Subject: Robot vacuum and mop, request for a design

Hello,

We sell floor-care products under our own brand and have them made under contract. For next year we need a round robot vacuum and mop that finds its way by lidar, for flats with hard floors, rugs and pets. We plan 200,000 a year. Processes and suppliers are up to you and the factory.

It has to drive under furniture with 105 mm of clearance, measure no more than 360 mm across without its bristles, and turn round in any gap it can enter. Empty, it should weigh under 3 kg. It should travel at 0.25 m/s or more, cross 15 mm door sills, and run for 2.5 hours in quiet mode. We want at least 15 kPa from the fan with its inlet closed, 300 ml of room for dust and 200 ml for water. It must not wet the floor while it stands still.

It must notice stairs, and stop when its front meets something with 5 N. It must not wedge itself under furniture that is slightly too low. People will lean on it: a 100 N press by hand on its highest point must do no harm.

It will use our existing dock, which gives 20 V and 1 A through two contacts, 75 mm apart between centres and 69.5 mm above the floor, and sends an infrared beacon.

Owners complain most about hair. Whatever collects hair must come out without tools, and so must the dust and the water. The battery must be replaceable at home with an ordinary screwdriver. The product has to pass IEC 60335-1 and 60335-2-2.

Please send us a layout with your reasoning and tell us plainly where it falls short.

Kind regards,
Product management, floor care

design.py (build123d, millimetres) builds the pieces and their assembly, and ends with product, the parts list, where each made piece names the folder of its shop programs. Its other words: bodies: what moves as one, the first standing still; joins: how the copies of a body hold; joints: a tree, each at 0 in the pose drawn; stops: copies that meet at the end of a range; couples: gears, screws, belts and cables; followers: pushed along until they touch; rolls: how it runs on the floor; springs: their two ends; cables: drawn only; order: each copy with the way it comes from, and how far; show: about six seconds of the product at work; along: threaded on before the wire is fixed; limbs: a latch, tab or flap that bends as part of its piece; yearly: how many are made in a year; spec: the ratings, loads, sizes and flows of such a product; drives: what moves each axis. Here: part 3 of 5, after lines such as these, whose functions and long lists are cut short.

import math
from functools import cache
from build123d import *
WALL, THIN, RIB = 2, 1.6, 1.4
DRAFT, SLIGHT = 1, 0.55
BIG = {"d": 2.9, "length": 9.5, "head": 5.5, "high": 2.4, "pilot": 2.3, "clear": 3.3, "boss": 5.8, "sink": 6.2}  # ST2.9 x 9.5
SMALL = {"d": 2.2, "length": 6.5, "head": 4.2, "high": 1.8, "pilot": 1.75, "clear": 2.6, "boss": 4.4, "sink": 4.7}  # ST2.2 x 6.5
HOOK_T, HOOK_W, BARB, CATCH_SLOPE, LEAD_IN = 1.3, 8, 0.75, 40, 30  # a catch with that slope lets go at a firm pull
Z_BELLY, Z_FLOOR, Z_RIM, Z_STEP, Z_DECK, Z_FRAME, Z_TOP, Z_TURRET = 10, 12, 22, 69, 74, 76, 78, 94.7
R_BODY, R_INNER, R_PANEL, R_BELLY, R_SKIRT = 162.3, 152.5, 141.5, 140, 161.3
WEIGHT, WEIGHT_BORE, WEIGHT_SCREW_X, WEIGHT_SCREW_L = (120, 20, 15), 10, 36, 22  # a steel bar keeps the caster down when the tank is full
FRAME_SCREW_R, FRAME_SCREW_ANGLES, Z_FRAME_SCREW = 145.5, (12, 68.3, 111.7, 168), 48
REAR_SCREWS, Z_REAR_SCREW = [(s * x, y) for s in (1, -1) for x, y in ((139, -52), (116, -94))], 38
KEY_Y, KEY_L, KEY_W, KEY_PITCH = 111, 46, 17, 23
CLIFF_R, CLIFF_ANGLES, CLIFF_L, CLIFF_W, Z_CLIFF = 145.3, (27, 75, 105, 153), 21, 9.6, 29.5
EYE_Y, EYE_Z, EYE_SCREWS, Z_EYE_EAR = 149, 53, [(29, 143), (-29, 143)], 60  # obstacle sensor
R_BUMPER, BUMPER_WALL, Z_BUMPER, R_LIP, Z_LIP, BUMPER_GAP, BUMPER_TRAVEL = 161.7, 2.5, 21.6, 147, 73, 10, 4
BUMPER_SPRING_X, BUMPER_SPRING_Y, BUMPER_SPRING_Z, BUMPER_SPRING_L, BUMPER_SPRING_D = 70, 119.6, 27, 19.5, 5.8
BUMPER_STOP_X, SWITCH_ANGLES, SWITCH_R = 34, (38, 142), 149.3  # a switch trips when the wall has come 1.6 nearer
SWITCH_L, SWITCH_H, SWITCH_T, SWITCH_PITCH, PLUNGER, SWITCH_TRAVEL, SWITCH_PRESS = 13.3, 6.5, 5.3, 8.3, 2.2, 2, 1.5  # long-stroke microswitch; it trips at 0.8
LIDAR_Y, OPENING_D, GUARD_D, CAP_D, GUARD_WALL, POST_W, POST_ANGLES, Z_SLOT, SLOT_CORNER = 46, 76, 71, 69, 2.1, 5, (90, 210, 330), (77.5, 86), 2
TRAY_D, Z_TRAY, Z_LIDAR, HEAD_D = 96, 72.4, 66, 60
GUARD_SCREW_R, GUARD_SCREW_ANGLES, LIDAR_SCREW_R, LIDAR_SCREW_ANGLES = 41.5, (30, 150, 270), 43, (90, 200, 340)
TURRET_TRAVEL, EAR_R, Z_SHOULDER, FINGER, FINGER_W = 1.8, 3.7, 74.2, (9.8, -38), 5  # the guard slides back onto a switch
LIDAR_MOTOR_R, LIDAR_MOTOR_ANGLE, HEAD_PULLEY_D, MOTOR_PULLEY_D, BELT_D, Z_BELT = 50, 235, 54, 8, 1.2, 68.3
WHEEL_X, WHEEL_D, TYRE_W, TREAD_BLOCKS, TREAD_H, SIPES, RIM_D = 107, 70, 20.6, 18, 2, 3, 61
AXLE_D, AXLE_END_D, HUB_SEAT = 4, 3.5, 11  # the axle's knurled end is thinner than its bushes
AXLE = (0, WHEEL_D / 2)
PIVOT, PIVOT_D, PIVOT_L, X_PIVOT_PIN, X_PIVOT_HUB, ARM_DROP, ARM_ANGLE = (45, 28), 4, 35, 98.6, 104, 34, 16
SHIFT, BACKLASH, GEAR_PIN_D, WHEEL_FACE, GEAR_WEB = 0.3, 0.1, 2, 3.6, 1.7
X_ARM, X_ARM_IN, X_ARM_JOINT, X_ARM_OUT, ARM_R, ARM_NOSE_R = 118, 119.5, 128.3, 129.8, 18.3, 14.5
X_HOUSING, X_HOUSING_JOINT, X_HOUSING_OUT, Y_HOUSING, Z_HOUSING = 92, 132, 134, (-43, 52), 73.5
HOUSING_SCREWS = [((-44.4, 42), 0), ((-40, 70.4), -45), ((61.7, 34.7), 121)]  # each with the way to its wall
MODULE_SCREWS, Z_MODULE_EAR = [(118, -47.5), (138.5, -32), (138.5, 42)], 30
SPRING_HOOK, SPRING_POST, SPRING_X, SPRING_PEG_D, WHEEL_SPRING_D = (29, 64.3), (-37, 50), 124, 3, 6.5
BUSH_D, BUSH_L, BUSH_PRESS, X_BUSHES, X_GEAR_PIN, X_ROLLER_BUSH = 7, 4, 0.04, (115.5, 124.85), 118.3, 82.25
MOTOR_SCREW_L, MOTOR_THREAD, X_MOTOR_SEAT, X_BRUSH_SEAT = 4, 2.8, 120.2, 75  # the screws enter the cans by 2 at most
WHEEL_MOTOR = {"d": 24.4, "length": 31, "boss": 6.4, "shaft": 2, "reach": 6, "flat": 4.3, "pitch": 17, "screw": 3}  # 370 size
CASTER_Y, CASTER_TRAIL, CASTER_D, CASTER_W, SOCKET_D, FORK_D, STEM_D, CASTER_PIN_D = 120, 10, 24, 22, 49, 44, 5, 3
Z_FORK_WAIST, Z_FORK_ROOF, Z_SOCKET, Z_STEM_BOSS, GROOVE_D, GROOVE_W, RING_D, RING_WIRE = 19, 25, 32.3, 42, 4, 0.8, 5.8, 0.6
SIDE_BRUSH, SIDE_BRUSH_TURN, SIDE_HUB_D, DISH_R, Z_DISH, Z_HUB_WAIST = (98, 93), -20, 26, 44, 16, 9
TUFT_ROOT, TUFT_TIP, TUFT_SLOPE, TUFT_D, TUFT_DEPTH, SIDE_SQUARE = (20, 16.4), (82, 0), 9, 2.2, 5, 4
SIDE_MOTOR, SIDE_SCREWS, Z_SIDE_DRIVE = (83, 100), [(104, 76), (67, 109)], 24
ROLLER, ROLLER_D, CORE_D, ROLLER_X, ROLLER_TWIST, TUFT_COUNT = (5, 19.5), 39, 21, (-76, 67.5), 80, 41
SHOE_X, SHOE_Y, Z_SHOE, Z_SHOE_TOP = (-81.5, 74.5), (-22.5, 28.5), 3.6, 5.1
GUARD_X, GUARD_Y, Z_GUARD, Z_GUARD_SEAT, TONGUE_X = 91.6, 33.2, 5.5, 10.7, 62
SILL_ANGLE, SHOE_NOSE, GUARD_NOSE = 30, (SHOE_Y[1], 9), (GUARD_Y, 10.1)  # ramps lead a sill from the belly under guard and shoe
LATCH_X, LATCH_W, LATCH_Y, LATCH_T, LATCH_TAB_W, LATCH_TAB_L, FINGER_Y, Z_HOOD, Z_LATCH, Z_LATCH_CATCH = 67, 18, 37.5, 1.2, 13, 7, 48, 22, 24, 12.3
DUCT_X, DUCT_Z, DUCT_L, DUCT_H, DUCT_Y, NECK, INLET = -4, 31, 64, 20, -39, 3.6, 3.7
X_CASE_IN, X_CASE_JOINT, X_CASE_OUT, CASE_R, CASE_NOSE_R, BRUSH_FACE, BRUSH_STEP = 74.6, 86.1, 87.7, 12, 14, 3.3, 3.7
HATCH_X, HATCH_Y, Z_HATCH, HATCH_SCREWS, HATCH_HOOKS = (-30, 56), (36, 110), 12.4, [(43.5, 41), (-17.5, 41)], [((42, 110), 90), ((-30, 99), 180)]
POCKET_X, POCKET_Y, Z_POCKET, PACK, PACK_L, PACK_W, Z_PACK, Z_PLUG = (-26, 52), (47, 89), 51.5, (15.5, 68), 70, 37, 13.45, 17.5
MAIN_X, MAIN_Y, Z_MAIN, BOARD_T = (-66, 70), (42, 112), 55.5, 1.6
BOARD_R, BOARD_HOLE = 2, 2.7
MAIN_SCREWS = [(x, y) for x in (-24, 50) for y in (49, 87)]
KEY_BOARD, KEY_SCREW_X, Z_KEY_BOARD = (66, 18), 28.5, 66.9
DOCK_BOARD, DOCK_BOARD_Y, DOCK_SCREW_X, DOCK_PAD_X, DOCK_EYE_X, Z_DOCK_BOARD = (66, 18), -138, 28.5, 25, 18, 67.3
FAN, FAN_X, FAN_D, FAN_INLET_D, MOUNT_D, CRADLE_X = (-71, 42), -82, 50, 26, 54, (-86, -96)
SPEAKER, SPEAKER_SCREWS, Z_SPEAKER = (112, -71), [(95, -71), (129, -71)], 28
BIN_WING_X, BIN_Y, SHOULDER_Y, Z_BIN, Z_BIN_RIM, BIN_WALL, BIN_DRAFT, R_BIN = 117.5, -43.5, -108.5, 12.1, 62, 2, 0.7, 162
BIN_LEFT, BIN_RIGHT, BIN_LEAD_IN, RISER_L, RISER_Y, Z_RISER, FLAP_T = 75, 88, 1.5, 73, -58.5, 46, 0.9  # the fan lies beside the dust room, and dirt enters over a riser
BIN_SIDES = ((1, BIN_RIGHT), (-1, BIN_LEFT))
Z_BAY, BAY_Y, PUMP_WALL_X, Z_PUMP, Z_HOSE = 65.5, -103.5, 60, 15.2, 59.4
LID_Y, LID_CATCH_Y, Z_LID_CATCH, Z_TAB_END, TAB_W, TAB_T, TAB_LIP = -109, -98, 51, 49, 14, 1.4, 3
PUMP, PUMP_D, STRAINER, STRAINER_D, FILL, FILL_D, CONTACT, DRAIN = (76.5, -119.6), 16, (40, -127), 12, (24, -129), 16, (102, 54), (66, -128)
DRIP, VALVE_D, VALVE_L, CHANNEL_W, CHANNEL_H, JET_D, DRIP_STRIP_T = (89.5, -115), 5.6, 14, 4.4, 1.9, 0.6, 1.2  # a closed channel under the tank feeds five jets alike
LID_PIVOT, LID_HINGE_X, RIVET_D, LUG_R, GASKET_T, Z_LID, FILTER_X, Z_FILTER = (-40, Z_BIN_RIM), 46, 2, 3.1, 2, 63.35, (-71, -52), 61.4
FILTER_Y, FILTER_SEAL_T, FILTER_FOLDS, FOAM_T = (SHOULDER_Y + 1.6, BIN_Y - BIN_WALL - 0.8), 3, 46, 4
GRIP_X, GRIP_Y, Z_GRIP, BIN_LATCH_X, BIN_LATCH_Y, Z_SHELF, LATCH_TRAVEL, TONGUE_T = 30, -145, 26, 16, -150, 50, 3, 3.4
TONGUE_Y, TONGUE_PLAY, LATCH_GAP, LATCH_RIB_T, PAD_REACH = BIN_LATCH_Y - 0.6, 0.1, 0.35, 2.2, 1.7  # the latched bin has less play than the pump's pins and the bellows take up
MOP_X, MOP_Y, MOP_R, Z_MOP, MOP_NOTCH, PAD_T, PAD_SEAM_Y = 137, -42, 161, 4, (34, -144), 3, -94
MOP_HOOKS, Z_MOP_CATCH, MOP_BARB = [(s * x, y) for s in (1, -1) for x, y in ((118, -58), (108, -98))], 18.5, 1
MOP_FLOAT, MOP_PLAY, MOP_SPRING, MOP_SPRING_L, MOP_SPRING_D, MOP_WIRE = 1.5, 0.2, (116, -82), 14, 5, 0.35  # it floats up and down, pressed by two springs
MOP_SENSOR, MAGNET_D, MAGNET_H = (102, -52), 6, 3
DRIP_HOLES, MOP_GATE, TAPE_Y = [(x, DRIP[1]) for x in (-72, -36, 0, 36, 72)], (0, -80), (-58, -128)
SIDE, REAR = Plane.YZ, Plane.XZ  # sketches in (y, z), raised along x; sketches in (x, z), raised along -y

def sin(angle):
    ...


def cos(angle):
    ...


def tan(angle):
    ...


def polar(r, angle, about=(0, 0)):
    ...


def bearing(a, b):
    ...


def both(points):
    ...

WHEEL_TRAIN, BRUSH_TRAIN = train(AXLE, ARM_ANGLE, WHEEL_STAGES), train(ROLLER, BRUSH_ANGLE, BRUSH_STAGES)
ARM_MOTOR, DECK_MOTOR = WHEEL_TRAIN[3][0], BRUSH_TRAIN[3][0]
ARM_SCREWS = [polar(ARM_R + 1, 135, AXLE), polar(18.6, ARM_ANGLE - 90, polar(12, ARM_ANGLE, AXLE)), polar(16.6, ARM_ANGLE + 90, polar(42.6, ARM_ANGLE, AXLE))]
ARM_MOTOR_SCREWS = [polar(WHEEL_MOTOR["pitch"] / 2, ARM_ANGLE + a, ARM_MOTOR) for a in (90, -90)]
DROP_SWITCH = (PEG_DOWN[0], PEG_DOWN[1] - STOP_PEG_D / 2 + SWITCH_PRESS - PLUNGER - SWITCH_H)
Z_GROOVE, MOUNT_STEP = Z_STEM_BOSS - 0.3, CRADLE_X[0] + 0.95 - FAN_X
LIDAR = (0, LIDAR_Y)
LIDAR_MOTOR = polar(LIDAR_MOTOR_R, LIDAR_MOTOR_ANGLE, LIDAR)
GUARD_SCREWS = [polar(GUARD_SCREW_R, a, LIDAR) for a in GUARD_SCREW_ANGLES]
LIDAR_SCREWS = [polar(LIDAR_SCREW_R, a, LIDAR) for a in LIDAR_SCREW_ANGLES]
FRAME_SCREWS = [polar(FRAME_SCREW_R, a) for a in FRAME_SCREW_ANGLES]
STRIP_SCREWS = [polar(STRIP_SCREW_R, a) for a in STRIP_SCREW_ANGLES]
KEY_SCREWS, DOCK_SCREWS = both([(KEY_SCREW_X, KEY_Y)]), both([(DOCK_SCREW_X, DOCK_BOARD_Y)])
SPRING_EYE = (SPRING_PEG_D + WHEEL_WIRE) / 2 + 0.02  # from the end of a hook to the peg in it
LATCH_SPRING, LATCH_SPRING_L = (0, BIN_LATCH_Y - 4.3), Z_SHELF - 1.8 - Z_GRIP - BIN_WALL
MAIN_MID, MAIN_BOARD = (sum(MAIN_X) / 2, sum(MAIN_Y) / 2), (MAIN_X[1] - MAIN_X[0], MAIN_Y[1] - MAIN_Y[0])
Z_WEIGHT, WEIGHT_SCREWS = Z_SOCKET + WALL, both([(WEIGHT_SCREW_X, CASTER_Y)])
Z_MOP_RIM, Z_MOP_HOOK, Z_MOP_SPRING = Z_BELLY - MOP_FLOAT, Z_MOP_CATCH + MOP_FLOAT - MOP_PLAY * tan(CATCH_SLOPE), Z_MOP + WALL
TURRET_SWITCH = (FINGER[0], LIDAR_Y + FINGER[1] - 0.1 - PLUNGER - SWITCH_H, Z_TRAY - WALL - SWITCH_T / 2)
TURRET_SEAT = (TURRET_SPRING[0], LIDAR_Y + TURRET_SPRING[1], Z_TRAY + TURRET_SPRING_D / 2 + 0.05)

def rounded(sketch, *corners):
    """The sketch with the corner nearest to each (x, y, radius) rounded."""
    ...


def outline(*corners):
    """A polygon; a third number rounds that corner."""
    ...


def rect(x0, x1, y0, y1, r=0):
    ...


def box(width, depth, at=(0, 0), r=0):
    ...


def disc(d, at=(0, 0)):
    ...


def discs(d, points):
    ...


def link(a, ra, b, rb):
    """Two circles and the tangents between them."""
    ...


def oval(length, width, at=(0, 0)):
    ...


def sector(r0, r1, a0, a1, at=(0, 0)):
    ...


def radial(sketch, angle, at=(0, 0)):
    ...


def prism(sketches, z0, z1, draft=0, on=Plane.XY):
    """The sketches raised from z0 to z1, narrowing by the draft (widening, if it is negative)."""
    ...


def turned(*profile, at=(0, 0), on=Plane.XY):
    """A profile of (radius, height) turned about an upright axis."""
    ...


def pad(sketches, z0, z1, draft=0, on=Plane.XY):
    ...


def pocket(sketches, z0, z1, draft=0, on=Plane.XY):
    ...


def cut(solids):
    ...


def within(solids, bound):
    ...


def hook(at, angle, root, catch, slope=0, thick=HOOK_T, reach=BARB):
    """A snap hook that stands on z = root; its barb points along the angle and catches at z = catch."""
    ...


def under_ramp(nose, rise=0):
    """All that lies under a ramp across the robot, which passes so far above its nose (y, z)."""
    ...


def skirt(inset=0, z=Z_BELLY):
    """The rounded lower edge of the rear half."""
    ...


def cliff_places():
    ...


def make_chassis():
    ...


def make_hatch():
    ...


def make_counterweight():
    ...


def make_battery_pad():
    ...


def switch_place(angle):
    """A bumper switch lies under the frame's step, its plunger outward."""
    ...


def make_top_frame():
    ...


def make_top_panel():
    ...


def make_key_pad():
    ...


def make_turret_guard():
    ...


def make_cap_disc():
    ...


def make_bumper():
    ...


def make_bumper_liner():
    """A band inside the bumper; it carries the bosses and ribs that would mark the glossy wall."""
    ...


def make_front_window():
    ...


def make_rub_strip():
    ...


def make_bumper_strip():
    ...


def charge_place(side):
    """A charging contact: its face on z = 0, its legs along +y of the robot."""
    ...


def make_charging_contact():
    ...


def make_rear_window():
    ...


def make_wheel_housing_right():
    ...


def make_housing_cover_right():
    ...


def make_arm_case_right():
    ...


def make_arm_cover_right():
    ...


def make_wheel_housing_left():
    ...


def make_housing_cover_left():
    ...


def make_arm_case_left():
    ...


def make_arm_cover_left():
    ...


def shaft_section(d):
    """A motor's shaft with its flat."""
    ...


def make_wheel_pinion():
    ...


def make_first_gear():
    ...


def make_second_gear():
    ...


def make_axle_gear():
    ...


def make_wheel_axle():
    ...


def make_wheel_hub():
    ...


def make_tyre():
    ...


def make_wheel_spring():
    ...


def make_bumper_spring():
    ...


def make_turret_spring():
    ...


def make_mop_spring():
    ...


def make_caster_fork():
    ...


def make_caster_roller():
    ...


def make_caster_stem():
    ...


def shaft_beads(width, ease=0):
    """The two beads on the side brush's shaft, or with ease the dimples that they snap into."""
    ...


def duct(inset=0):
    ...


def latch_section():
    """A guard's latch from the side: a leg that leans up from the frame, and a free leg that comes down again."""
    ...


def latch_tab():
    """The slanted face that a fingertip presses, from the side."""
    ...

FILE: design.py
@cache
def make_brush_guard():
    edge, leg = GUARD_Y - THIN - 0.15, 1.3
    with BuildPart() as guard:
        pad(box(2 * GUARD_X, 2 * GUARD_Y, r=3), Z_GUARD_SEAT, Z_GUARD, 3)
        cut(prism(rect(THIN + 0.2 - GUARD_X, GUARD_X - THIN - 0.2, leg - edge, edge - leg, 1.5), Z_GUARD_SEAT, Z_GUARD + THIN, DRAFT)[0] - under_ramp(GUARD_NOSE, THIN / cos(SILL_ANGLE)))
        pad(rect(THIN + 2 - GUARD_X, GUARD_X - THIN - 2, edge - leg, edge), Z_GUARD_SEAT - 0.5, Z_FLOOR + 1, SLIGHT)  # stiffens the front bar
        cut(under_ramp(GUARD_NOSE))
        pocket(rect(SHOE_X[0] - 0.8, SHOE_X[1] + 0.8, SHOE_Y[0] - 1.6, SHOE_Y[1] + 0.8, 1.5), Z_GUARD, Z_GUARD_SEAT)
        pocket(rect(SHOE_X[1], X_CASE_OUT + 1, ROLLER[0] - 5, ROLLER[0] + 5), Z_GUARD + THIN, Z_GUARD + 1.1)  # room for the gear case
        for x in (LATCH_X, -LATCH_X):
            # a spring latch with a finger tab, and a barb on each side of the tab
            flanks = prism(rect(x - LATCH_W / 2, x + LATCH_W / 2, 0, FINGER_Y), Z_GUARD_SEAT - 1, Z_LATCH + 1, SLIGHT)[0]
            add(within(prism(latch_section(), x - LATCH_W, x + LATCH_W, on=SIDE), flanks))
            pad(latch_tab(), x - LATCH_TAB_W / 2, x + LATCH_TAB_W / 2, on=SIDE)
            for side in (1, -1):
                barb = outline((LATCH_Y - 0.5, Z_LATCH_CATCH), (LATCH_Y + 1.1, Z_LATCH_CATCH), (LATCH_Y + 1.1, Z_LATCH_CATCH + 0.5), (LATCH_Y - 0.5, Z_LATCH_CATCH + 3.2))
                pad(barb, x + side * LATCH_TAB_W / 2, x + side * (LATCH_W / 2 - 0.2), on=SIDE)
            pocket(outline((-2, 6.5), (2, 6.5), (0, 2)), -0.1, 0.3, 45, Plane((x, LATCH_Y, Z_GUARD_SEAT), x_dir=(1, 0, 0), z_dir=(0, -1, 1)))
        add([hook((x, -edge), -90, Z_GUARD_SEAT, Z_FLOOR + 0.05) for x in (TONGUE_X, -TONGUE_X)])
    return guard.part


# ---------------------------------------------------------------- dust bin and water tank
def tank_plan(inset=0):
    return disc(2 * (R_BIN - inset)) & rect(inset * 2.5 - BIN_WING_X, BIN_WING_X - inset * 2.5, -R_BODY - 1, SHOULDER_Y - inset)


def dust_plan(inset=0):
    return rect(inset - BIN_LEFT, BIN_RIGHT - inset, SHOULDER_Y + inset * 0.4, BIN_Y - inset, 3.6 - inset)


def bin_body(inset=0):
    sketch = tank_plan(inset) + rect(inset - BIN_LEFT, BIN_RIGHT - inset, SHOULDER_Y - 10, BIN_Y - inset, 3.6 - inset)
    return (prism(sketch, Z_BIN_RIM, Z_BIN - 1, BIN_DRAFT)[0] & skirt(inset, Z_BIN)).solids()[0]


def bin_notches():
    """Openings in the rim, for the latch and the pump's contacts."""
    return prism(rect(-12, 12, -R_BODY - 1, BIN_LATCH_Y - 5), Z_BIN_RIM, Z_SHELF - 9, DRAFT) + prism(box(12, 6, (CONTACT[0], SHOULDER_Y - 1)), CONTACT[1] - 3, Z_BIN_RIM, -SLIGHT)


def grip_room(grow=0):
    """The recess under the tank by which a finger pulls the bin out."""
    sketch = rounded(disc(2 * (R_BIN - 3.4 + grow * 1.4)) & rect(-GRIP_X - grow, GRIP_X + grow, -R_BODY - 9, GRIP_Y + grow), *[(s * GRIP_X, GRIP_Y, 4 + grow) for s in (1, -1)])
    return prism(sketch, Z_BIN - 1, Z_GRIP + grow, DRAFT)[0]


def latch_room(grow=0):
    return rect(-BIN_LATCH_X - grow, BIN_LATCH_X + grow, -R_BIN + 3.4 - 3 * grow, BIN_LATCH_Y + grow)


def lid_plan(inset=0):
    return rect(inset - BIN_LEFT, BIN_RIGHT - inset, LID_Y + inset, BIN_Y - inset, max(3.6 - inset, 1))


def bin_face(z):
    """How far the bin's walls stand back at that height."""
    return (Z_BIN_RIM - z) * tan(BIN_DRAFT)


def riser_plan(grow=0):
    return rect(DUCT_X - RISER_L / 2 - grow, DUCT_X + RISER_L / 2 + grow, RISER_Y - grow, BIN_Y - 1)


def under_riser(drop=0):
    """All that lies under the riser's floor, which turns the air upward at 45 degrees."""
    y, z = BIN_Y - BIN_WALL - 1, Z_BIN + BIN_WALL - drop
    return prism(outline((y + 5, z - 5), (y - 20, z + 20), (y - 20, z - 5)), -BIN_LEFT, BIN_RIGHT, on=SIDE)[0]


def riser_hollow(grow=0):
    """The hollow in the bin's underside that keeps the riser's floor thin."""
    return within(prism(riser_plan(grow), Z_BIN - 1, Z_RISER, SLIGHT), under_riser(2.6 - grow))


def channel(grow=0):
    """The water's way under the tank, from the check valve to the farthest jet."""
    return link(DRIP_HOLES[0], CHANNEL_W / 2 + grow, DRIP, CHANNEL_W / 2 + grow)


@cache
def make_bin():
    floor = Z_BIN + BIN_WALL
    water, dry = rect(-R_BIN, PUMP_WALL_X, -R_BODY, 0), rect(PUMP_WALL_X + 1.2, R_BIN, -R_BODY, 0)
    with BuildPart() as bin_:
        add(bin_body())
        rooms = prism([tank_plan(BIN_WALL) & water, tank_plan(BIN_WALL) & dry], Z_BIN_RIM, Z_BIN, BIN_DRAFT)
        cut([room - grip_room(BIN_WALL) - prism(latch_room(1.2), Z_BIN_RIM, Z_GRIP, -SLIGHT)[0] for room in within(rooms, skirt(BIN_WALL, Z_BIN))])
        pocket(dust_plan(BIN_WALL), Z_BIN_RIM, floor, BIN_DRAFT)
        cut(grip_room())
        pad([box(2 * GRIP_X - 16, 1, (0, GRIP_Y - v)) for v in (3, 6, 9)], Z_GRIP, Z_GRIP - 1)
        # the latch's pocket, with a peg for its spring
        pocket(latch_room(), Z_BIN_RIM, Z_GRIP + BIN_WALL, SLIGHT)
        cut(bin_notches())
        pad(disc(3.6, LATCH_SPRING), Z_GRIP + BIN_WALL, Z_GRIP + BIN_WALL + 6, DRAFT)
        pocket(outline((BIN_Y, Z_BIN), (BIN_Y, Z_BIN + BIN_LEAD_IN + 0.6), (BIN_Y - BIN_LEAD_IN - 0.6, Z_BIN)), -BIN_LEFT, BIN_RIGHT, on=SIDE)
        # inlet with its riser, outlet and the filter's guides
        add(within(prism(riser_plan(RIB), Z_RISER, floor - 0.5, -SLIGHT), bin_body(BIN_WALL / 2)))
        cut([room - under_riser() for room in within(prism(riser_plan(), Z_RISER, floor, SLIGHT), prism(dust_plan(BIN_WALL), Z_BIN_RIM, floor, BIN_DRAFT)[0])])
        cut(riser_hollow())
        pocket(duct(-INLET), -BIN_Y - 1, -BIN_Y + 3.5, on=REAR)
        pocket(disc(FAN_INLET_D, FAN), -BIN_LEFT - 1, -BIN_LEFT + 3, on=SIDE)
        pad([box(1, 4.2, (FILTER_X[1] + 0.52, y)) for y in (BIN_Y - 3.4, SHOULDER_Y + 2.3)], Z_FILTER, floor - 0.5, -SLIGHT)
        pad([box(1.8, TAB_W - 8, (s * (half - 0.05), LID_CATCH_Y)) for s, half in BIN_SIDES], Z_BIN_RIM, Z_LID_CATCH, SLIGHT)  # the lid's catches, with a lead-in
        pocket([outline((s * half, Z_BIN_RIM), (s * (half + 1), Z_BIN_RIM), (s * (half + 1), Z_BIN_RIM - 2)) for s, half in BIN_SIDES], -LID_CATCH_Y - TAB_W / 2, -LID_CATCH_Y + TAB_W / 2, on=REAR)
        # the pump's cradle and its room's drain, the sockets of strainer and check valve, the channel and the hose's notch
        cradle = [sector(PUMP_D / 2 + 0.05, PUMP_D / 2 + 1.2, -110, 20, PUMP), *[radial(rect(PUMP_D / 2 + 0.05, PUMP_D / 2 + 2, -0.6, 0.6), a, PUMP) for a in (90, 180)]]
        pad(cradle, floor + 9, floor - 0.5, -SLIGHT)
        pad(box(9, 1.2, PUMP), floor - 0.5, Z_PUMP)
        pad(disc(STRAINER_D + 2.4, STRAINER) - disc(STRAINER_D - 0.09, STRAINER), floor - 0.5, floor + 2.5)
        pocket(disc(2, DRAIN), Z_BIN - 1, floor + 1)
        pad(channel(1.4), Z_BIN, floor)
        pad(channel(1.2) + rect(DRIP_HOLES[0][0], DRIP[0], DRIP[1], SHOULDER_Y - BIN_WALL + 0.3), floor - 0.5, Z_PUMP)
        pad(disc(VALVE_D + 2.6, DRIP), floor - 0.5, Z_PUMP + 3)
        pocket(disc(VALVE_D + 0.06, DRIP), Z_PUMP, Z_PUMP + 3, -DRAFT)
        pocket(channel(), Z_BIN, Z_BIN + CHANNEL_H)
        pocket(disc(1.6, DRIP), Z_BIN, Z_PUMP)
        pocket(box(6, 5.6, (PUMP_WALL_X, PUMP[1])), Z_BIN_RIM, Z_HOSE - 2.8, SLIGHT)
        # hinge lugs
        for x in (s * (LID_HINGE_X + v) for s in (1, -1) for v in (6, -6)):
            pad(disc(2 * LUG_R, LID_PIVOT) + rect(BIN_Y - 1, LID_PIVOT[0], Z_BIN_RIM - LUG_R, Z_BIN_RIM), x - 2, x + 2, on=SIDE)
            pocket(disc(RIVET_D + 0.1, LID_PIVOT), x - 2, x + 2, on=SIDE)
    return bin_.part


@cache
def make_drip_strip():
    with BuildPart() as strip:
        pad(channel(1.4), Z_BIN, Z_BIN - DRIP_STRIP_T)
        pad(channel(-0.1), Z_BIN, Z_BIN + 0.5)
        pocket(discs(JET_D, DRIP_HOLES), Z_BIN - DRIP_STRIP_T, Z_BIN + 0.5)
    return strip.part


@cache
def make_tank_cover():
    top = Z_BIN_RIM + WALL
    with BuildPart() as cover:
        pad(tank_plan() - lid_plan(-0.3), Z_BIN_RIM, top)
        pad((tank_plan(BIN_WALL + 0.15) - tank_plan(BIN_WALL + 1.3)) - [box(2 * BIN_LATCH_X + 4, 30, (0, -R_BIN)), box(5, 100, (PUMP_WALL_X + 0.6, -130)), box(40, 40, (CONTACT[0] + 10, SHOULDER_Y))], Z_BIN_RIM, Z_BIN_RIM - 1.5)
        pad(box(11.6, 1.4, (CONTACT[0], SHOULDER_Y - 0.95)), Z_BIN_RIM, CONTACT[1] + 3.05, SLIGHT)
        pad([box(12, 1.5, (PUMP[0], PUMP[1] + v)) for v in (2.25, -2.25)], Z_BIN_RIM, Z_PUMP + 30.03, SLIGHT)  # hold the pump down, and by its nozzles against turning
        pad(disc(FILL_D + 2.8, FILL), Z_BIN_RIM, Z_BIN_RIM - 2.5)
        pocket(disc(FILL_D + 0.1, FILL), Z_BIN_RIM - 3, top, SLIGHT)
        pocket(rect(-8.4, 8.4, TONGUE_Y - TONGUE_T - TONGUE_PLAY, TONGUE_Y + TONGUE_PLAY), Z_BIN_RIM - 3, top)
    return cover.part


@cache
def make_fill_plug():
    with BuildPart() as plug:
        pad(link((0, 0), FILL_D / 2 + 3, (16, 0), 4), 0, 1.1)
        add(turned((0, 0), (FILL_D / 2 + 0.45, 0), (FILL_D / 2 + 0.45, -4.4), (FILL_D / 2 - 0.6, -5.6), (0, -5.6)))
        pocket(disc(FILL_D - 3.6), -5.6, -0.6, DRAFT)
        pocket(disc(1.2), -0.6, 1.1)  # lets air in as the pump draws; a slit valve
    return plug.part


@cache
def make_hose_grommet():
    """Seals the hose's notch between the tank and the pump's dry room; z runs along the hose."""
    top = Z_BIN_RIM - Z_HOSE + 0.25
    with BuildPart() as grommet:
        pad(rect(-4.2, 4.2, -4.4, top, 0.6), -1.2, 0)
        pad(rect(-3.1, 3.1, -3.1, top, 0.6), 0, 2.2)
        pocket(disc(2.8), -1.2, 2.2)
    return grommet.part


def filter_seal_place():
    """On the filter's clean face, which leans as the outlet's wall does."""
    z = (Z_BIN + BIN_WALL + Z_FILTER) / 2
    return Plane((FILTER_X[0] + bin_face(z), sum(FILTER_Y) / 2, z), x_dir=(0, 1, 0), z_dir=(-cos(BIN_DRAFT), 0, -sin(BIN_DRAFT))).location


@cache
def make_filter_seal():
    long, high = FILTER_Y[1] - FILTER_Y[0] - 2, Z_FILTER - Z_BIN - BIN_WALL - 1
    with BuildPart() as seal:
        pad(box(long, high, r=2) - box(long - 8, high - 8, r=1), 0, FILTER_SEAL_T)
    return seal.part


def filter_window(grow=0):
    return rect(FILTER_Y[0] + 5 - grow, FILTER_Y[1] - 5 + grow, Z_BIN + BIN_WALL + 4.5 - grow, Z_FILTER - 4.5 + grow)


@cache
def make_prefilter():
    """Open-cell foam that keeps hair and fluff off the pleats; it pulls out of the filter's frame to be rinsed."""
    with BuildPart() as foam:
        pad(filter_window(0.4), 0, FOAM_T)
    return foam.part


def tab_window():
    return rect(LID_CATCH_Y - TAB_W / 2 + 2.5, LID_CATCH_Y + TAB_W / 2 - 2.5, Z_LID_CATCH - 0.05, Z_LID)


@cache
def make_bin_lid():
    under = Z_LID
    with BuildPart() as lid:
        pad(lid_plan(), under, under + 1.8)
        pad(rect(FILTER_X[0] + 1, FILTER_X[1], SHOULDER_Y + 5, BIN_Y - 4.7) - rect(FILTER_X[0] + 2.2, FILTER_X[1] - 1.2, SHOULDER_Y + 6.2, BIN_Y - 5.9), under, Z_FILTER + 0.05)
        pocket(outline((BIN_Y, under + 0.6), (BIN_Y, under + 1.8), (BIN_Y - 2.4, under + 1.8)), -BIN_LEFT, BIN_RIGHT, on=SIDE)  # lead-in
        for side, half in BIN_SIDES:  # a spring tab on each side, whose window takes the bin's catch; its flared lip is lead-in and finger hold
            inner = half - 0.02
            lip = ((inner + 0.15, Z_TAB_END + 1), (inner + 0.15, Z_TAB_END), (inner + TAB_LIP, Z_TAB_END - TAB_LIP), (inner + TAB_LIP + TAB_T - 0.2, Z_TAB_END - TAB_LIP + 0.6), (inner + TAB_T - 0.3, Z_TAB_END + 1))
            pad(box(TAB_T + 1, TAB_W, (side * (inner + TAB_T / 2 - 0.5), LID_CATCH_Y)), under, under + 1.8)
            pad(box(TAB_T, TAB_W, (side * (inner + TAB_T / 2), LID_CATCH_Y)), under, Z_TAB_END, SLIGHT)
            pad(outline(*[(side * x, z) for x, z in lip]), -LID_CATCH_Y - TAB_W / 2 + 0.2, -LID_CATCH_Y + TAB_W / 2 - 0.2, on=REAR)
            pocket(tab_window(), side * (half - 1), side * (half + 2), on=SIDE)
        for x in (LID_HINGE_X, -LID_HINGE_X):
            pad(disc(2 * LUG_R, LID_PIVOT) + outline((BIN_Y - 0.5, under), (LID_PIVOT[0] - LUG_R, under), (LID_PIVOT[0] - LUG_R, Z_BIN_RIM), LID_PIVOT, (LID_PIVOT[0], Z_BIN_RIM + LUG_R), (BIN_Y - 0.5, under + 1.8)), x - 3.8, x + 3.8, on=SIDE)
            pocket(disc(RIVET_D + 0.2, LID_PIVOT), x - 4, x + 4, on=SIDE)
    return lid.part


@cache
def make_lid_gasket():
    with BuildPart() as gasket:
        pad(lid_plan() - lid_plan(4), 0, GASKET_T)
    return gasket.part


@cache
def make_inlet_flap():
    """A leaf that lies on the riser and lifts with the air, on a leg that is bonded to the bin's wall."""
    face = lambda z: BIN_Y - BIN_WALL - bin_face(z)
    top, tip, leg = Z_RISER + 9, RISER_Y - RIB - 0.6, 1.6
    section = outline((face(Z_RISER), Z_RISER), (face(top), top), (face(top) - leg + 0.3, top), (face(Z_RISER) - leg, Z_RISER + FLAP_T), (tip, Z_RISER + FLAP_T), (tip, Z_RISER))
    with BuildPart() as flap:
        add(within(prism(section, -BIN_LEFT, BIN_RIGHT, on=SIDE), prism(riser_plan(RIB + 0.7), Z_RISER, top, SLIGHT)[0]))
    return flap.part


@cache
def make_bin_latch():
    side, front = BIN_LATCH_X - 0.55, BIN_LATCH_Y - 0.45
    body = rect(-side, side, -R_BIN + 3.9, front) + (rect(-11.4, 11.4, -R_BODY, front) & disc(2 * R_BIN - 0.8))
    with BuildPart() as latch:
        pad(body, Z_SHELF, Z_SHELF - 5.5, SLIGHT)
        pocket(rect(1.4 - side, side - 1.4, -R_BIN + 5.1, front - 1.2), Z_SHELF - 5.5, Z_SHELF - 1.8, SLIGHT)
        pad(rect(-side, side, -R_BIN + 3.9, front) - rect(2 - side, side - 2, -R_BODY, front - TONGUE_T - 0.3), Z_SHELF, Z_BIN_RIM - 0.02, SLIGHT)
        pad(rect(-8, 8, TONGUE_Y - TONGUE_T, TONGUE_Y), Z_BIN_RIM - 0.02, Z_BAY + LATCH_TRAVEL - 0.5, SLIGHT)
        pocket(outline((front, Z_BAY - 0.5), (front - LATCH_TRAVEL - 0.5, Z_BAY + LATCH_TRAVEL), (front, Z_BAY + LATCH_TRAVEL)), -9, 9, on=SIDE)  # lead-in of 45 degrees
        pad(disc(3.6, LATCH_SPRING), Z_SHELF - 1.8, Z_SHELF - 5.5, DRAFT)
    return latch.part


@cache
def make_fan_mount():
    """z runs along the fan's axis toward the bin, from the fan's face."""
    lip, bore, r = -FAN_X - BIN_LEFT + bin_face(FAN[1]) + 0.6, FAN_INLET_D / 2, MOUNT_D / 2
    with BuildPart() as mount:  # a sleeve, a collar that bears on the cradle, and a thin lip that the bin bends
        add(turned((FAN_D / 2 - 0.55, -18), (r, -18), (r, MOUNT_STEP), (r + 0.7, MOUNT_STEP), (r + 0.7, WALL, 1.5), (bore + 2.8, WALL), (bore + 2.8, lip - 2.5), (bore + 3.2, lip), (bore + 2.2, lip), (bore, 0),
                   (FAN_D / 2 - 0.55, 0)))
    return mount.part


# ---------------------------------------------------------------- mop
def mop_plan(inset=0, side=0):
    half, floor = MOP_NOTCH[0] + inset / 2, MOP_NOTCH[1] + inset
    sketch = disc(2 * (MOP_R - inset)) & outline(*[(s * x, y) for s in (1, -1) for x, y in ((MOP_X - 2 - side, MOP_Y - side + 0.5), (MOP_X + 3.5 - side, -170))[::s]])
    sketch -= outline((-half, floor), (half, floor), (half + 14, floor - 30), (-half - 14, floor - 30))
    return rounded(sketch, *[(s * x, y, r) for s in (1, -1) for x, y, r in ((MOP_X, MOP_Y, 6 - side), (MOP_X, -82, 20), (half, floor, 4 + inset / 2), (half + 6, inset - MOP_R + 5, 9 - inset / 2))])


@cache
def make_mop_plate():
    top = Z_MOP + WALL
    with BuildPart() as plate:
        pad(mop_plan(0, 0.5), Z_MOP_RIM, Z_MOP, 3)
        pocket(mop_plan(THIN, 0.5 + THIN), Z_MOP_RIM, top, 3)
        # ribs, a cup under each jet, the springs' pegs, the magnet's seat and the hooks
        pad([rect(-130, 130, y - 0.5, y + 0.5) for y in (-68, -90)] + [rect(x - 0.5, x + 0.5, -90, MOP_Y - 1) for x in (-80, -27, 27, 80)], Z_MOP_RIM, top, -SLIGHT)
        pad([disc(9.4, p) - disc(7, p) for p in DRIP_HOLES], top, Z_MOP_RIM)
        pad([(box(MOP_SPRING_D, 1.2, p) + box(1.2, MOP_SPRING_D, p)) & disc(MOP_SPRING_D - 2 * MOP_WIRE + 0.04, p) for p in both([MOP_SPRING])], top, top + 4, SLIGHT)
        pad(disc(MAGNET_D + 2.6, MOP_SENSOR), top, Z_MOP_RIM)
        pocket(disc(MAGNET_D + 0.15, MOP_SENSOR), Z_MOP_RIM, Z_MOP_RIM - MAGNET_H)
        pad(discs(3.8, [*DRIP_HOLES, MOP_GATE]), Z_MOP, PAD_T)  # nipples touch the pad, which wicks the water out
        pocket(discs(1.8, DRIP_HOLES), PAD_T, top)
        add([hook(p, 0 if p[0] > 0 else 180, top, Z_MOP_HOOK, CATCH_SLOPE, reach=MOP_BARB) for p in MOP_HOOKS])
        pocket([box(2.4, HOOK_W + 0.6, (x + math.copysign(1.2, x), y)) for x, y in MOP_HOOKS], Z_MOP, top)
    return plate.part


def pad_panel(y0, y1):
    """The cloth is two panels, with a seam across it."""
    with BuildPart() as cloth:
        pad(mop_plan(4.5, 3.5) & rect(-MOP_R, MOP_R, y0, y1), 0, PAD_T)
    return cloth.part


@cache
def make_mop_pad():
    return pad_panel(PAD_SEAM_Y, 0)


@cache
def make_rear_mop_pad():
    return pad_panel(-MOP_R, PAD_SEAM_Y)


@cache
def make_pad_binding():
    with BuildPart() as binding:
        pad(mop_plan(0.5, -0.5) - mop_plan(4.5, 3.5), 0, PAD_T)
    return binding.part


# ---------------------------------------------------------------- boards
def board(width, depth, holes):
    with BuildPart() as plate:
        pad(box(width, depth, r=BOARD_R), 0, BOARD_T)
        pocket(discs(BOARD_HOLE, holes), 0, BOARD_T)
    return plate.part


def make_main_board():
    return board(*MAIN_BOARD, [(x - MAIN_MID[0], y - MAIN_MID[1]) for x, y in MAIN_SCREWS])


def make_key_board():
    return board(*KEY_BOARD, both([(KEY_SCREW_X, 0)]))


def make_dock_board():
    return board(*DOCK_BOARD, both([(DOCK_SCREW_X, 0)]))


# ---------------------------------------------------------------- bought parts
def pan_screw(d, length, head, high, point):
    with BuildPart() as screw:
        add(turned((0, -length), (d / 2 - point * 0.5, -length), (d / 2, point - length), (d / 2, 0), (head / 2, 0), (head / 2, high * 0.55), (head * 0.33, high), (0, high)))
        pocket(box(head * 0.5, head * 0.12) + box(head * 0.12, head * 0.5), high, high * 0.45)
    return screw.part


def tapping_screw(size, **other):
    size = size | other
    return pan_screw(size["d"], size["length"], size["head"], size["high"], 0.8 * size["d"])


def dowel(d, length):
    with BuildPart() as pin:
        add(turned((0, 0), (0.4 * d, 0), (d / 2, d / 10), (d / 2, length - d / 10), (0.4 * d, length), (0, length)))
    return pin.part


def rivet(d, grip):
    with BuildPart() as pin:
        add(turned((0, 0.6 * d), (0.5 * d, 0.45 * d), (0.875 * d, 0), (d / 2, 0), (d / 2, -grip), (0.875 * d, -grip), (0.5 * d, -grip - 0.45 * d), (0, -grip - 0.6 * d)))
    return pin.part


def sleeve(bore, outside, length):
    with BuildPart() as ring:
        pad(disc(outside) - disc(bore), 0, length)
    return ring.part


def make_grip_ring():
    with BuildPart() as ring:
        revolve(Plane.XZ * disc(RING_WIRE, ((RING_D - RING_WIRE) / 2, 0)), Axis.Z, 305)
    return ring.part


def motor_can(size):
    """A brushed motor, its face on z = 0 and its body below."""
    with BuildPart() as can:
        add(turned((0, -size["length"]), (size["d"] / 2, -size["length"], 0.6), (size["d"] / 2, 0, 0.8), (size["boss"] / 2, 0), (size["boss"] / 2, 1.4), (0, 1.4)))
        pocket(disc(size["d"] - 6), -4, 3 - size["length"])
        pocket(disc(size["shaft"] + 0.05), 2, 1 - size["length"])
        pocket(discs(size["screw"], both([(size["pitch"] / 2, 0)])), 0, -MOTOR_THREAD)
        pad([box(0.5, 2.4, p) for p in both([(size["d"] / 2 - 3, 0)])], -size["length"], -size["length"] - 2.4)
    return can.part


def motor_rotor(size):
    with BuildPart() as rotor:
        pad(disc(size["shaft"]), 1.2 - size["length"], size["reach"] - size["flat"])
        pad(shaft_section(size["shaft"]), size["reach"] - size["flat"], size["reach"])
        pad(disc(size["d"] - 6.8), -4.4, 3.4 - size["length"])
    return rotor.part


def make_wheel_motor():
    end = -WHEEL_MOTOR["length"]
    with BuildPart() as motor:
        add(motor_can(WHEEL_MOTOR))
        pad(disc(WHEEL_MOTOR["d"] - 1), end - 1.6, end - 2.8)  # encoder board, with the magnet's hood and a plug
        pad(disc(11), end - 2.8, end - 6)
        pad(box(4, 12, (8, 0)), end - 2.8, end - 7)
    return motor.part


def make_side_drive():
    """A spur gearmotor, its shaft at the origin."""
    near = lambda p: (p[0] - SIDE_BRUSH[0], p[1] - SIDE_BRUSH[1])
    motor, ears = near(SIDE_MOTOR), [near(p) for p in SIDE_SCREWS]
    with BuildPart() as drive:
        pad(link((0, 0), 12, motor, 13.2), 0, 12)
        pad([link(ears[0], 3, (0, 0), 6), link(ears[1], 3, motor, 6)], 0, THIN)
        pocket(discs(SMALL["clear"], ears), 0, THIN)
        pad(disc(24.4, motor), 12, 30)
        pad([box(2.4, 0.5, (motor[0], motor[1] + v)) for v in (8, -8)], 30, 32.5)
        pocket(disc(5.1), 0, 10)
        pocket(disc(16.4), 3, 6.2)
    return drive.part


def make_side_shaft():
    with BuildPart() as shaft:
        pad(disc(5), Z_DISH - 1.1 - Z_SIDE_DRIVE, 9.8)
        pad(disc(16), 3.1, 6.1)
        pad(box(SIDE_SQUARE, SIDE_SQUARE) & disc(5), Z_DISH - 1.1 - Z_SIDE_DRIVE, 8 - Z_SIDE_DRIVE)
        add(Pos(0, 0, -Z_SIDE_DRIVE) * shaft_beads(2.2))
        pocket(box(1.2, 6), 8 - Z_SIDE_DRIVE, 14 - Z_SIDE_DRIVE)  # split, so that the beads give
    return shaft.part


def make_fan_housing():
    r = FAN_D / 2
    with BuildPart() as fan:
        add(turned((11, 0), (r, 0), (r, -28), (r - 1.5, -28), (r - 1.5, -9), (11, -2)))
        add(turned((1.55, -15), (18, -15), (18, -46, 2), (0, -46), (0, -44), (1.55, -44)))
        pad([radial(rect(17.5, r - 1, -0.6, 0.6), 72 * k) for k in range(5)], -17, -28)
        pad([box(1.2, 24, (x, 0)) for x in (-3.8, 3.8)], 0, -1.6)  # finger guard
        pocket(disc(16.8), -20, -40)
    return fan.part


def make_fan_impeller():
    with BuildPart() as impeller:
        add(turned((0, -3), (3, -3), (7, -11), (21, -13), (21, -14.4), (1.5, -14.4), (1.5, -20.2), (8, -20.2), (8, -39.8), (1.5, -39.8), (1.5, -43.6), (0, -43.6)))
        add([Rot(0, 0, 40 * k) * Pos(0, 2, 0) * prism(outline((3, -13.4), (20.5, -13.4), (20.5, -8.6), (10, -3.4), (3, -5)), -0.4, 0.4, on=REAR)[0] for k in range(9)])
    return impeller.part


def make_lidar_base():
    motor = polar(LIDAR_MOTOR_R, LIDAR_MOTOR_ANGLE)
    ears = [polar(LIDAR_SCREW_R, a) for a in LIDAR_SCREW_ANGLES]
    with BuildPart() as base:
        pad(disc(68) + link(motor, 13, (0, 0), 18) + [link(p, 3.4, (0, 0), 12) for p in ears], -THIN, 0)
        pad(disc(50), -THIN, -4)
        pad(disc(30), 0, 8)
        pad(disc(24, motor), -THIN, -14)  # the belt motor
        pad(box(9, 5, (22, -16)), -THIN, -6.5)
        pocket(discs(SMALL["clear"], ears), -THIN, 0)
        pocket(disc(2.1, motor), 0, -12)
        pocket(disc(16.4, motor), -4, -10.2)
    return base.part


def make_lidar_head():
    r, belt, eye = HEAD_D / 2, Z_BELT - Z_LIDAR, sum(Z_SLOT) / 2 - Z_LIDAR
    with BuildPart() as head:
        add(turned((15.05, 0.4), (HEAD_PULLEY_D / 2 + 1.4, 0.4), (HEAD_PULLEY_D / 2 + 1.4, belt - 0.9), (HEAD_PULLEY_D / 2, belt - 0.7), (HEAD_PULLEY_D / 2, belt + 0.7), (HEAD_PULLEY_D / 2 + 1.4, belt + 0.9),
                   (HEAD_PULLEY_D / 2 + 1.4, 5), (r, 5), (r, 25, 1.5), (0, 25), (0, 8.05), (15.05, 8.05)))
        pocket(disc(8, (17, eye)), -r, -19, on=REAR)  # the laser's round mouth and the receiver's oval one
        pocket(oval(16, 8, (-14, eye)), -r, -17, on=REAR)
        pad(disc(4, (17, eye)), -19, -20.2, on=REAR)
        pad(disc(5, (-15.5, eye)), -17, -18.2, on=REAR)
    return head.part


def make_lidar_pulley():
    r, belt = MOTOR_PULLEY_D / 2, Z_BELT - Z_LIDAR
    with BuildPart() as pulley:
        add(turned((0, -11.8), (1, -11.8), (1, -10.1), (8, -10.1), (8, -4.1), (1, -4.1), (1, 0.4), (r + 1.4, 0.4), (r + 1.4, belt - 0.9), (r, belt - 0.7), (r, belt + 0.7), (r + 1.4, belt + 0.9), (r + 1.4, belt + 1.6), (0, belt + 1.6)))
    return pulley.part


def make_lidar_belt():
    loop = lambda grow: link((0, 0), HEAD_PULLEY_D / 2 + grow, polar(LIDAR_MOTOR_R, LIDAR_MOTOR_ANGLE), MOTOR_PULLEY_D / 2 + grow)
    with BuildPart() as belt:
        pad(loop(BELT_D) - loop(0), -BELT_D / 2, BELT_D / 2)
    return belt.part


def make_battery():
    """Two by two 18650 cells and their protection board in a shrink sleeve."""
    with BuildPart() as pack:
        pad(box(PACK_W, PACK_W, (0, PACK_W / 2), 9.1), -PACK_L / 2, PACK_L / 2, on=SIDE)
    return pack.part


def make_battery_socket():
    """Snaps into the pocket's wall; z = 0 is the wall's inner face, and +z points into the pocket."""
    with BuildPart() as socket:
        pad(box(11.6, 6), -14, 1.4)
        pad(box(14, 6), -3.3, -2.3)
        pad(outline(*[(s * x, z) for s in (1, -1) for x, z in ((6.65, 0.12), (6.65, 0.4), (5.7, 1.4))[::s]]), -1.5, 1.5, on=REAR)
        pocket(box(9.6, 4.2), -7, 1.4)
    return socket.part


def make_battery_plug():
    with BuildPart() as body:
        pad(box(9.63, 4.23), -7, 5)
    return body.part


def make_cliff_sensor():
    with BuildPart() as sensor:
        pad(box(CLIFF_L - 0.2, CLIFF_W - 0.2, r=3.9), -WALL - 1.4, Z_CLIFF - Z_RIM)
        pad(box(CLIFF_L + 1.4, 3), 0, 1.2)
        pad(outline(*[(s * x, z) for s in (1, -1) for x, z in ((CLIFF_L / 2 + 0.35, -WALL - 0.05), (CLIFF_L / 2 + 0.35, -WALL - 0.3), (CLIFF_L / 2 - 0.3, -WALL - 1.3))[::s]]), -0.7, 0.7, on=REAR)
        pocket([box(8, 7, p, 3) for p in both([(4.6, 0)])], -WALL - 1.4, -WALL + 0.4)
        add([turned((0, -WALL - 1.2), (1.4, -WALL - 1), (2.5, -WALL + 0.4), (0, -WALL + 0.4), at=p) for p in both([(4.4, 0)])])
    return sensor.part


def make_obstacle_sensor():
    with BuildPart() as sensor:
        pad(rect(-24, 24, EYE_Y - 13, EYE_Y, 1.5), EYE_Z - 7, Z_EYE_EAR)
        pad(link(EYE_SCREWS[0], 3, EYE_SCREWS[1], 3), Z_EYE_EAR - THIN, Z_EYE_EAR)
        pocket(discs(SMALL["clear"], EYE_SCREWS), EYE_Z, Z_EYE_EAR)
        pocket(discs(8, [(x, EYE_Z) for x in (-16, 0, 16)]), -EYE_Y, 2 - EYE_Y, on=REAR)
    return sensor.part


def make_switch():
    """Its plunger stands along +z."""
    with BuildPart() as switch:
        pad(box(SWITCH_L, SWITCH_T), 0, SWITCH_H)
        pocket(discs(2, both([(SWITCH_PITCH / 2, 1.5)])), -SWITCH_T, SWITCH_T, on=REAR)
        pocket(box(3.1, 2.1), SWITCH_H, 3.2)
        pad([box(0.9, 0.5, (x, 0)) for x in (-5, 5)], 0, -1.2)
    return switch.part


def make_switch_plunger():
    with BuildPart() as plunger:
        pad(box(3, 2), 4.2, SWITCH_H + PLUNGER)
    return plunger.part


def make_speaker():
    with BuildPart() as speaker:
        pad(oval(math.dist(*SPEAKER_SCREWS) + 6, 7), 0, THIN)
        add(turned((0, -5), (8, -5), (8, -2), (13.5, 0), (14, 3), (12.5, 3), (4, 1), (0, 1.8)))
        pocket(discs(SMALL["clear"], both([(math.dist(*SPEAKER_SCREWS) / 2, 0)])), 0, THIN)
    return speaker.part

def make_pump():
    with BuildPart() as pump:
        pad(disc(PUMP_D), 0, 30)
        pad(discs(2.6, both([(4.5, 0)])), 30, 35)
    return pump.part


def make_strainer():
    with BuildPart() as strainer:
        add(turned((0, 0), (STRAINER_D / 2, 0), (STRAINER_D / 2, 5), (1.3, 7), (1.3, 11), (0, 11)))
    return strainer.part


def make_check_valve():
    with BuildPart() as valve:  # its spring holds back the tank's head when the pump stands
        add(turned((0, 0), (VALVE_D / 2 - 0.3, 0), (VALVE_D / 2, 0.3), (VALVE_D / 2, VALVE_L - 5), (1.3, VALVE_L - 4), (1.3, VALVE_L), (0, VALVE_L)))
    return valve.part


def make_magnet():
    with BuildPart() as magnet:
        pad(disc(MAGNET_D), 0, MAGNET_H)
    return magnet.part


def make_mop_sensor():
    with BuildPart() as sensor:
        pad(box(10, 8, r=1), 0, 3)
    return sensor.part


def contact_block(wall, front):
    """Half of a two-pole connector, in a notch of a wall; z = 0 is the wall's face, and its contacts reach to the front."""
    with BuildPart() as block:
        pad(box(11.9, 6), -wall, 0.6)
        pad(box(15, 6), -wall - 1, -wall)
        pad(discs(2.4, both([(3, 0)])), 0.6, front)
    return block.part


def make_filter():
    """A pleated pack in a wedge-shaped frame, which the guides press onto its seal."""
    (y0, y1), z0 = FILTER_Y, Z_BIN + BIN_WALL
    folds = [(FILTER_X[1] - FOAM_T - 1.6 if k % 2 else FILTER_X[0] + 2, y0 + 4 + (y1 - y0 - 8) * k / FILTER_FOLDS) for k in range(FILTER_FOLDS + 1)]
    wedge = outline((FILTER_X[0] + bin_face(z0), z0), (FILTER_X[1] - (Z_FILTER - z0) * tan(SLIGHT), z0), (FILTER_X[1], Z_FILTER), (FILTER_X[0] + bin_face(Z_FILTER), Z_FILTER))
    with BuildPart() as cassette:
        pad(wedge, -y1, -y0, on=REAR)
        pocket(filter_window(), *FILTER_X, on=SIDE)
        pad(outline(*[(x - 1, y) for x, y in folds], *[(x + 1, y) for x, y in folds[::-1]]), z0 + 1, Z_FILTER - 1)
    return cassette.part


def make_tape():
    with BuildPart() as tape:
        pad(box(130, 16), 0, (Z_MOP - PAD_T) / 2)
    return tape.part


# ---------------------------------------------------------------- placing
def on_x(x, yz, way=1, turn=0):
    """A place whose own z runs along the robot's x."""
    return Plane((x, *yz), x_dir=(0, cos(turn), sin(turn)), z_dir=(way, 0, 0)).location


def from_above(points, z):
    return [Location((*p, z)) for p in points]


def from_below(points, z):
    return [Location((*p, z), (180, 0, 0)) for p in points]


HANDS = (1, -1)  # right, left
HOME = Location((0, 0, 0))
X_GEARS, X_BRUSH_GEARS = X_ARM_IN + 0.4, X_CASE_IN + 0.4
SIDE_PLACE = Location((*SIDE_BRUSH, 0), (0, 0, SIDE_BRUSH_TURN))
SPRING_ANGLE = bearing(SPRING_POST, SPRING_HOOK)
SPRING_ENDS = polar(-SPRING_EYE, SPRING_ANGLE, SPRING_POST), polar(SPRING_EYE, SPRING_ANGLE, SPRING_HOOK)
SWITCH_PLACES = [Location((s * (X_HOUSING_OUT + SWITCH_T / 2), *DROP_SWITCH), (0, 0, 90)) for s in HANDS] + [switch_place(a) for a in SWITCH_ANGLES] + [Location(TURRET_SWITCH, (-90, 0, 0))]
FLAP_ROOT = BIN_Y - BIN_WALL - 2.4

if __name__ == "__main__":
    big, small, gear_pin, bush = tapping_screw(BIG), tapping_screw(SMALL), dowel(GEAR_PIN_D, 12), sleeve(AXLE_D + 0.03, BUSH_D, BUSH_L)
    wheel_motor, wheel_rotor, wheel_spring, bumper_spring, pivot_pin = make_wheel_motor(), motor_rotor(WHEEL_MOTOR), make_wheel_spring(), make_bumper_spring(), dowel(PIVOT_D, PIVOT_L)
    m3, m25, brush_pin, hinge_rivet = pan_screw(3, MOTOR_SCREW_L, 5.6, 2.4, 0.4), pan_screw(2.5, MOTOR_SCREW_L, 5, 2.1, 0.3), dowel(GEAR_PIN_D, 14), rivet(RIVET_D, 16)
    cliff_sensor, switch, plunger, tape, wafer = make_cliff_sensor(), make_switch(), make_switch_plunger(), make_tape(), tapping_screw(SMALL, head=5, high=0.9)
    flanged, long_screw, mop_spring = tapping_screw(SMALL, head=7, high=1.5), tapping_screw(BIG, length=WEIGHT_SCREW_L), make_mop_spring()
    assembly = Compound(children=[
        HOME * make_chassis(),  # Chassis-1
        HOME * make_top_frame(),  # Top frame-1
        *[place * big for place in from_below(FRAME_SCREWS, Z_FRAME_SCREW - WALL) + from_above(REAR_SCREWS, Z_REAR_SCREW + WALL)],  # Frame screw
        HOME * make_top_panel(),  # Top panel-1
        Location((0, KEY_Y, Z_FRAME)) * make_key_pad(),  # Key pad-1
        Location((*LIDAR, 0)) * make_turret_guard(),  # Turret guard-1
        Location((*LIDAR, Z_TURRET - 1.1)) * make_cap_disc(),  # Cap disc-1
        *[place * flanged for place in from_above(GUARD_SCREWS, Z_SHOULDER)],  # Turret screw
        Location(TURRET_SEAT, (-90, 0, 0)) * make_turret_spring(),  # Turret spring-1
        Location((0, CASTER_Y, Z_WEIGHT)) * make_counterweight(),  # Counterweight-1
        *[place * long_screw for place in from_above(WEIGHT_SCREWS, Z_WEIGHT + WEIGHT[2])],  # Weight screw
        HOME * make_rear_window(),  # Rear window-1
        *[charge_place(s) * make_charging_contact() for s in HANDS],  # Charging contact
        HOME * make_hatch(),  # Battery hatch-1
        *[place * big for place in from_below(HATCH_SCREWS, Z_HATCH + 0.3)],  # Hatch screw
        Location((*PACK, Z_PACK)) * make_battery(),  # Battery-1
        on_x(POCKET_X[0], (PACK[1], Z_PLUG)) * make_battery_socket(),  # Battery socket-1
        on_x(POCKET_X[0], (PACK[1], Z_PLUG)) * make_battery_plug(),  # Battery plug-1
        *[Location((*PACK, z)) * make_battery_pad() for z in (Z_HATCH, Z_POCKET - 1.5)],  # Battery pad
        # boards and sensors
        Location((*MAIN_MID, Z_MAIN)) * make_main_board(),  # Main board-1
        Location((0, KEY_Y, Z_KEY_BOARD)) * make_key_board(),  # Key board-1
        Location((0, DOCK_BOARD_Y, Z_DOCK_BOARD)) * make_dock_board(),  # Dock board-1
        *[place * small for place in from_above(MAIN_SCREWS, Z_MAIN + BOARD_T) + from_below(KEY_SCREWS, Z_KEY_BOARD) + from_below(DOCK_SCREWS, Z_DOCK_BOARD)],  # Board screw
        *[place * Location((0, 0, Z_RIM)) * cliff_sensor for place in cliff_places()],  # Cliff sensor
        HOME * make_obstacle_sensor(),  # Obstacle sensor-1
        *[place * small for place in from_below(EYE_SCREWS, Z_EYE_EAR - THIN)],  # Sensor screw
        *[place * switch for place in SWITCH_PLACES],  # Microswitch
        *[place * plunger for place in SWITCH_PLACES],  # Switch plunger
        Location((*SPEAKER, Z_SPEAKER)) * make_speaker(),  # Speaker-1
        Location((*MOP_SENSOR, Z_FLOOR)) * make_mop_sensor(),  # Mop sensor-1
        *[place * small for place in from_above(SPEAKER_SCREWS, Z_SPEAKER + THIN)],  # Speaker screw
        # lidar
        Location((*LIDAR, Z_LIDAR)) * make_lidar_base(),  # Lidar base-1
        Location((*LIDAR, Z_LIDAR)) * make_lidar_head(),  # Lidar head-1
        Location((*LIDAR_MOTOR, Z_LIDAR)) * make_lidar_pulley(),  # Lidar motor pulley-1
        Location((*LIDAR, Z_BELT)) * make_lidar_belt(),  # Lidar belt-1
        *[place * small for place in from_below(LIDAR_SCREWS, Z_LIDAR - THIN)],  # Lidar screw
        # bumper
        HOME * make_bumper(),  # Bumper-1
        HOME * make_bumper_liner(),  # Bumper liner-1
        HOME * make_front_window(),  # Front window-1
        HOME * make_rub_strip(),  # Rub strip-1
        HOME * make_bumper_strip(),  # Bumper strip-1
        *[place * small for place in from_below(STRIP_SCREWS, Z_BUMPER - THIN)],  # Bumper screw
        *[Location((s * BUMPER_SPRING_X, BUMPER_SPRING_Y, BUMPER_SPRING_Z), (-90, 0, 0)) * bumper_spring for s in HANDS],  # Bumper spring
        # wheel modules
        HOME * make_wheel_housing_right(),  # Right wheel housing-1
        HOME * make_wheel_housing_left(),  # Left wheel housing-1
        HOME * make_housing_cover_right(),  # Right housing cover-1
        HOME * make_housing_cover_left(),  # Left housing cover-1
        *[on_x(s * X_HOUSING_OUT, p, s) * small for s in HANDS for p, _ in HOUSING_SCREWS],  # Housing screw
        *[place * big for place in from_above(both(MODULE_SCREWS), Z_MODULE_EAR + WALL)],  # Module screw
        *[on_x(s * X_PIVOT_PIN, PIVOT, s) * pivot_pin for s in HANDS],  # Pivot pin
        *[Plane((s * SPRING_X, *SPRING_ENDS[0]), x_dir=(0, -sin(SPRING_ANGLE), cos(SPRING_ANGLE)), z_dir=(0, cos(SPRING_ANGLE), sin(SPRING_ANGLE))).location * wheel_spring for s in HANDS],  # Wheel spring
        HOME * make_arm_case_right(),  # Right arm case-1
        HOME * make_arm_case_left(),  # Left arm case-1
        HOME * make_arm_cover_right(),  # Right arm cover-1
        HOME * make_arm_cover_left(),  # Left arm cover-1
        *[on_x(s * X_ARM_OUT, p, s) * wafer for s in HANDS for p in ARM_SCREWS],  # Arm screw
        *[on_x(s * X_ARM, ARM_MOTOR, s, ARM_ANGLE - 90) * wheel_motor for s in HANDS],  # Wheel motor
        *[on_x(s * X_ARM, ARM_MOTOR, s, WHEEL_TRAIN[3][1]) * wheel_rotor for s in HANDS],  # Wheel motor rotor
        *[on_x(s * X_MOTOR_SEAT, p, s) * m3 for s in HANDS for p in ARM_MOTOR_SCREWS],  # Wheel motor screw
        *[on_x(s * X_GEARS, ARM_MOTOR, s, WHEEL_TRAIN[3][1]) * make_wheel_pinion() for s in HANDS],  # Wheel pinion
        *[on_x(s * X_GEARS, WHEEL_TRAIN[2][0], s, WHEEL_TRAIN[2][1]) * make_first_gear() for s in HANDS],  # First gear
        *[on_x(s * (X_GEARS + 8), WHEEL_TRAIN[1][0], -s, WHEEL_TRAIN[1][1]) * make_second_gear() for s in HANDS],  # Second gear
        *[on_x(s * (X_GEARS - 0.15), AXLE, s) * make_axle_gear() for s in HANDS],  # Axle gear
        *[on_x(s * X_GEAR_PIN, centre, s) * gear_pin for s in HANDS for centre, _ in WHEEL_TRAIN[1:3]],  # Gear pin
        *[place * bush for place in [on_x(s * x, AXLE, s) for s in HANDS for x in X_BUSHES] + [on_x(X_ROLLER_BUSH, ROLLER)]],  # Axle bush
        *[on_x(s * (WHEEL_X - TYRE_W / 2), AXLE, s) * make_wheel_axle() for s in HANDS],  # Wheel axle
        *[on_x(s * WHEEL_X, AXLE, s) * make_wheel_hub() for s in HANDS],  # Wheel hub
        *[on_x(s * WHEEL_X, AXLE, s, -90) * make_tyre() for s in HANDS],  # Tyre
        # caster
        Location((0, CASTER_Y, 0)) * make_caster_fork(),  # Caster fork-1
        Location((0, CASTER_Y, Z_FORK_ROOF)) * make_caster_stem(),  # Caster stem-1
        Location((0, CASTER_Y, Z_GROOVE + GROOVE_W / 2)) * make_grip_ring(),  # Grip ring-1
        on_x(0, (CASTER_Y - CASTER_TRAIL, CASTER_D / 2)) * make_caster_roller(),  # Caster roller-1
        on_x(-15, (CASTER_Y - CASTER_TRAIL, CASTER_D / 2)) * dowel(CASTER_PIN_D, 30),  # Caster pin-1
        # side brush
        Location((*SIDE_BRUSH, Z_SIDE_DRIVE)) * make_side_drive(),  # Side brush gearmotor-1
        SIDE_PLACE * Location((0, 0, Z_SIDE_DRIVE)) * make_side_shaft(),  # Side brush shaft-1
        *[place * small for place in from_above(SIDE_SCREWS, Z_SIDE_DRIVE + THIN)],  # Gearmotor screw
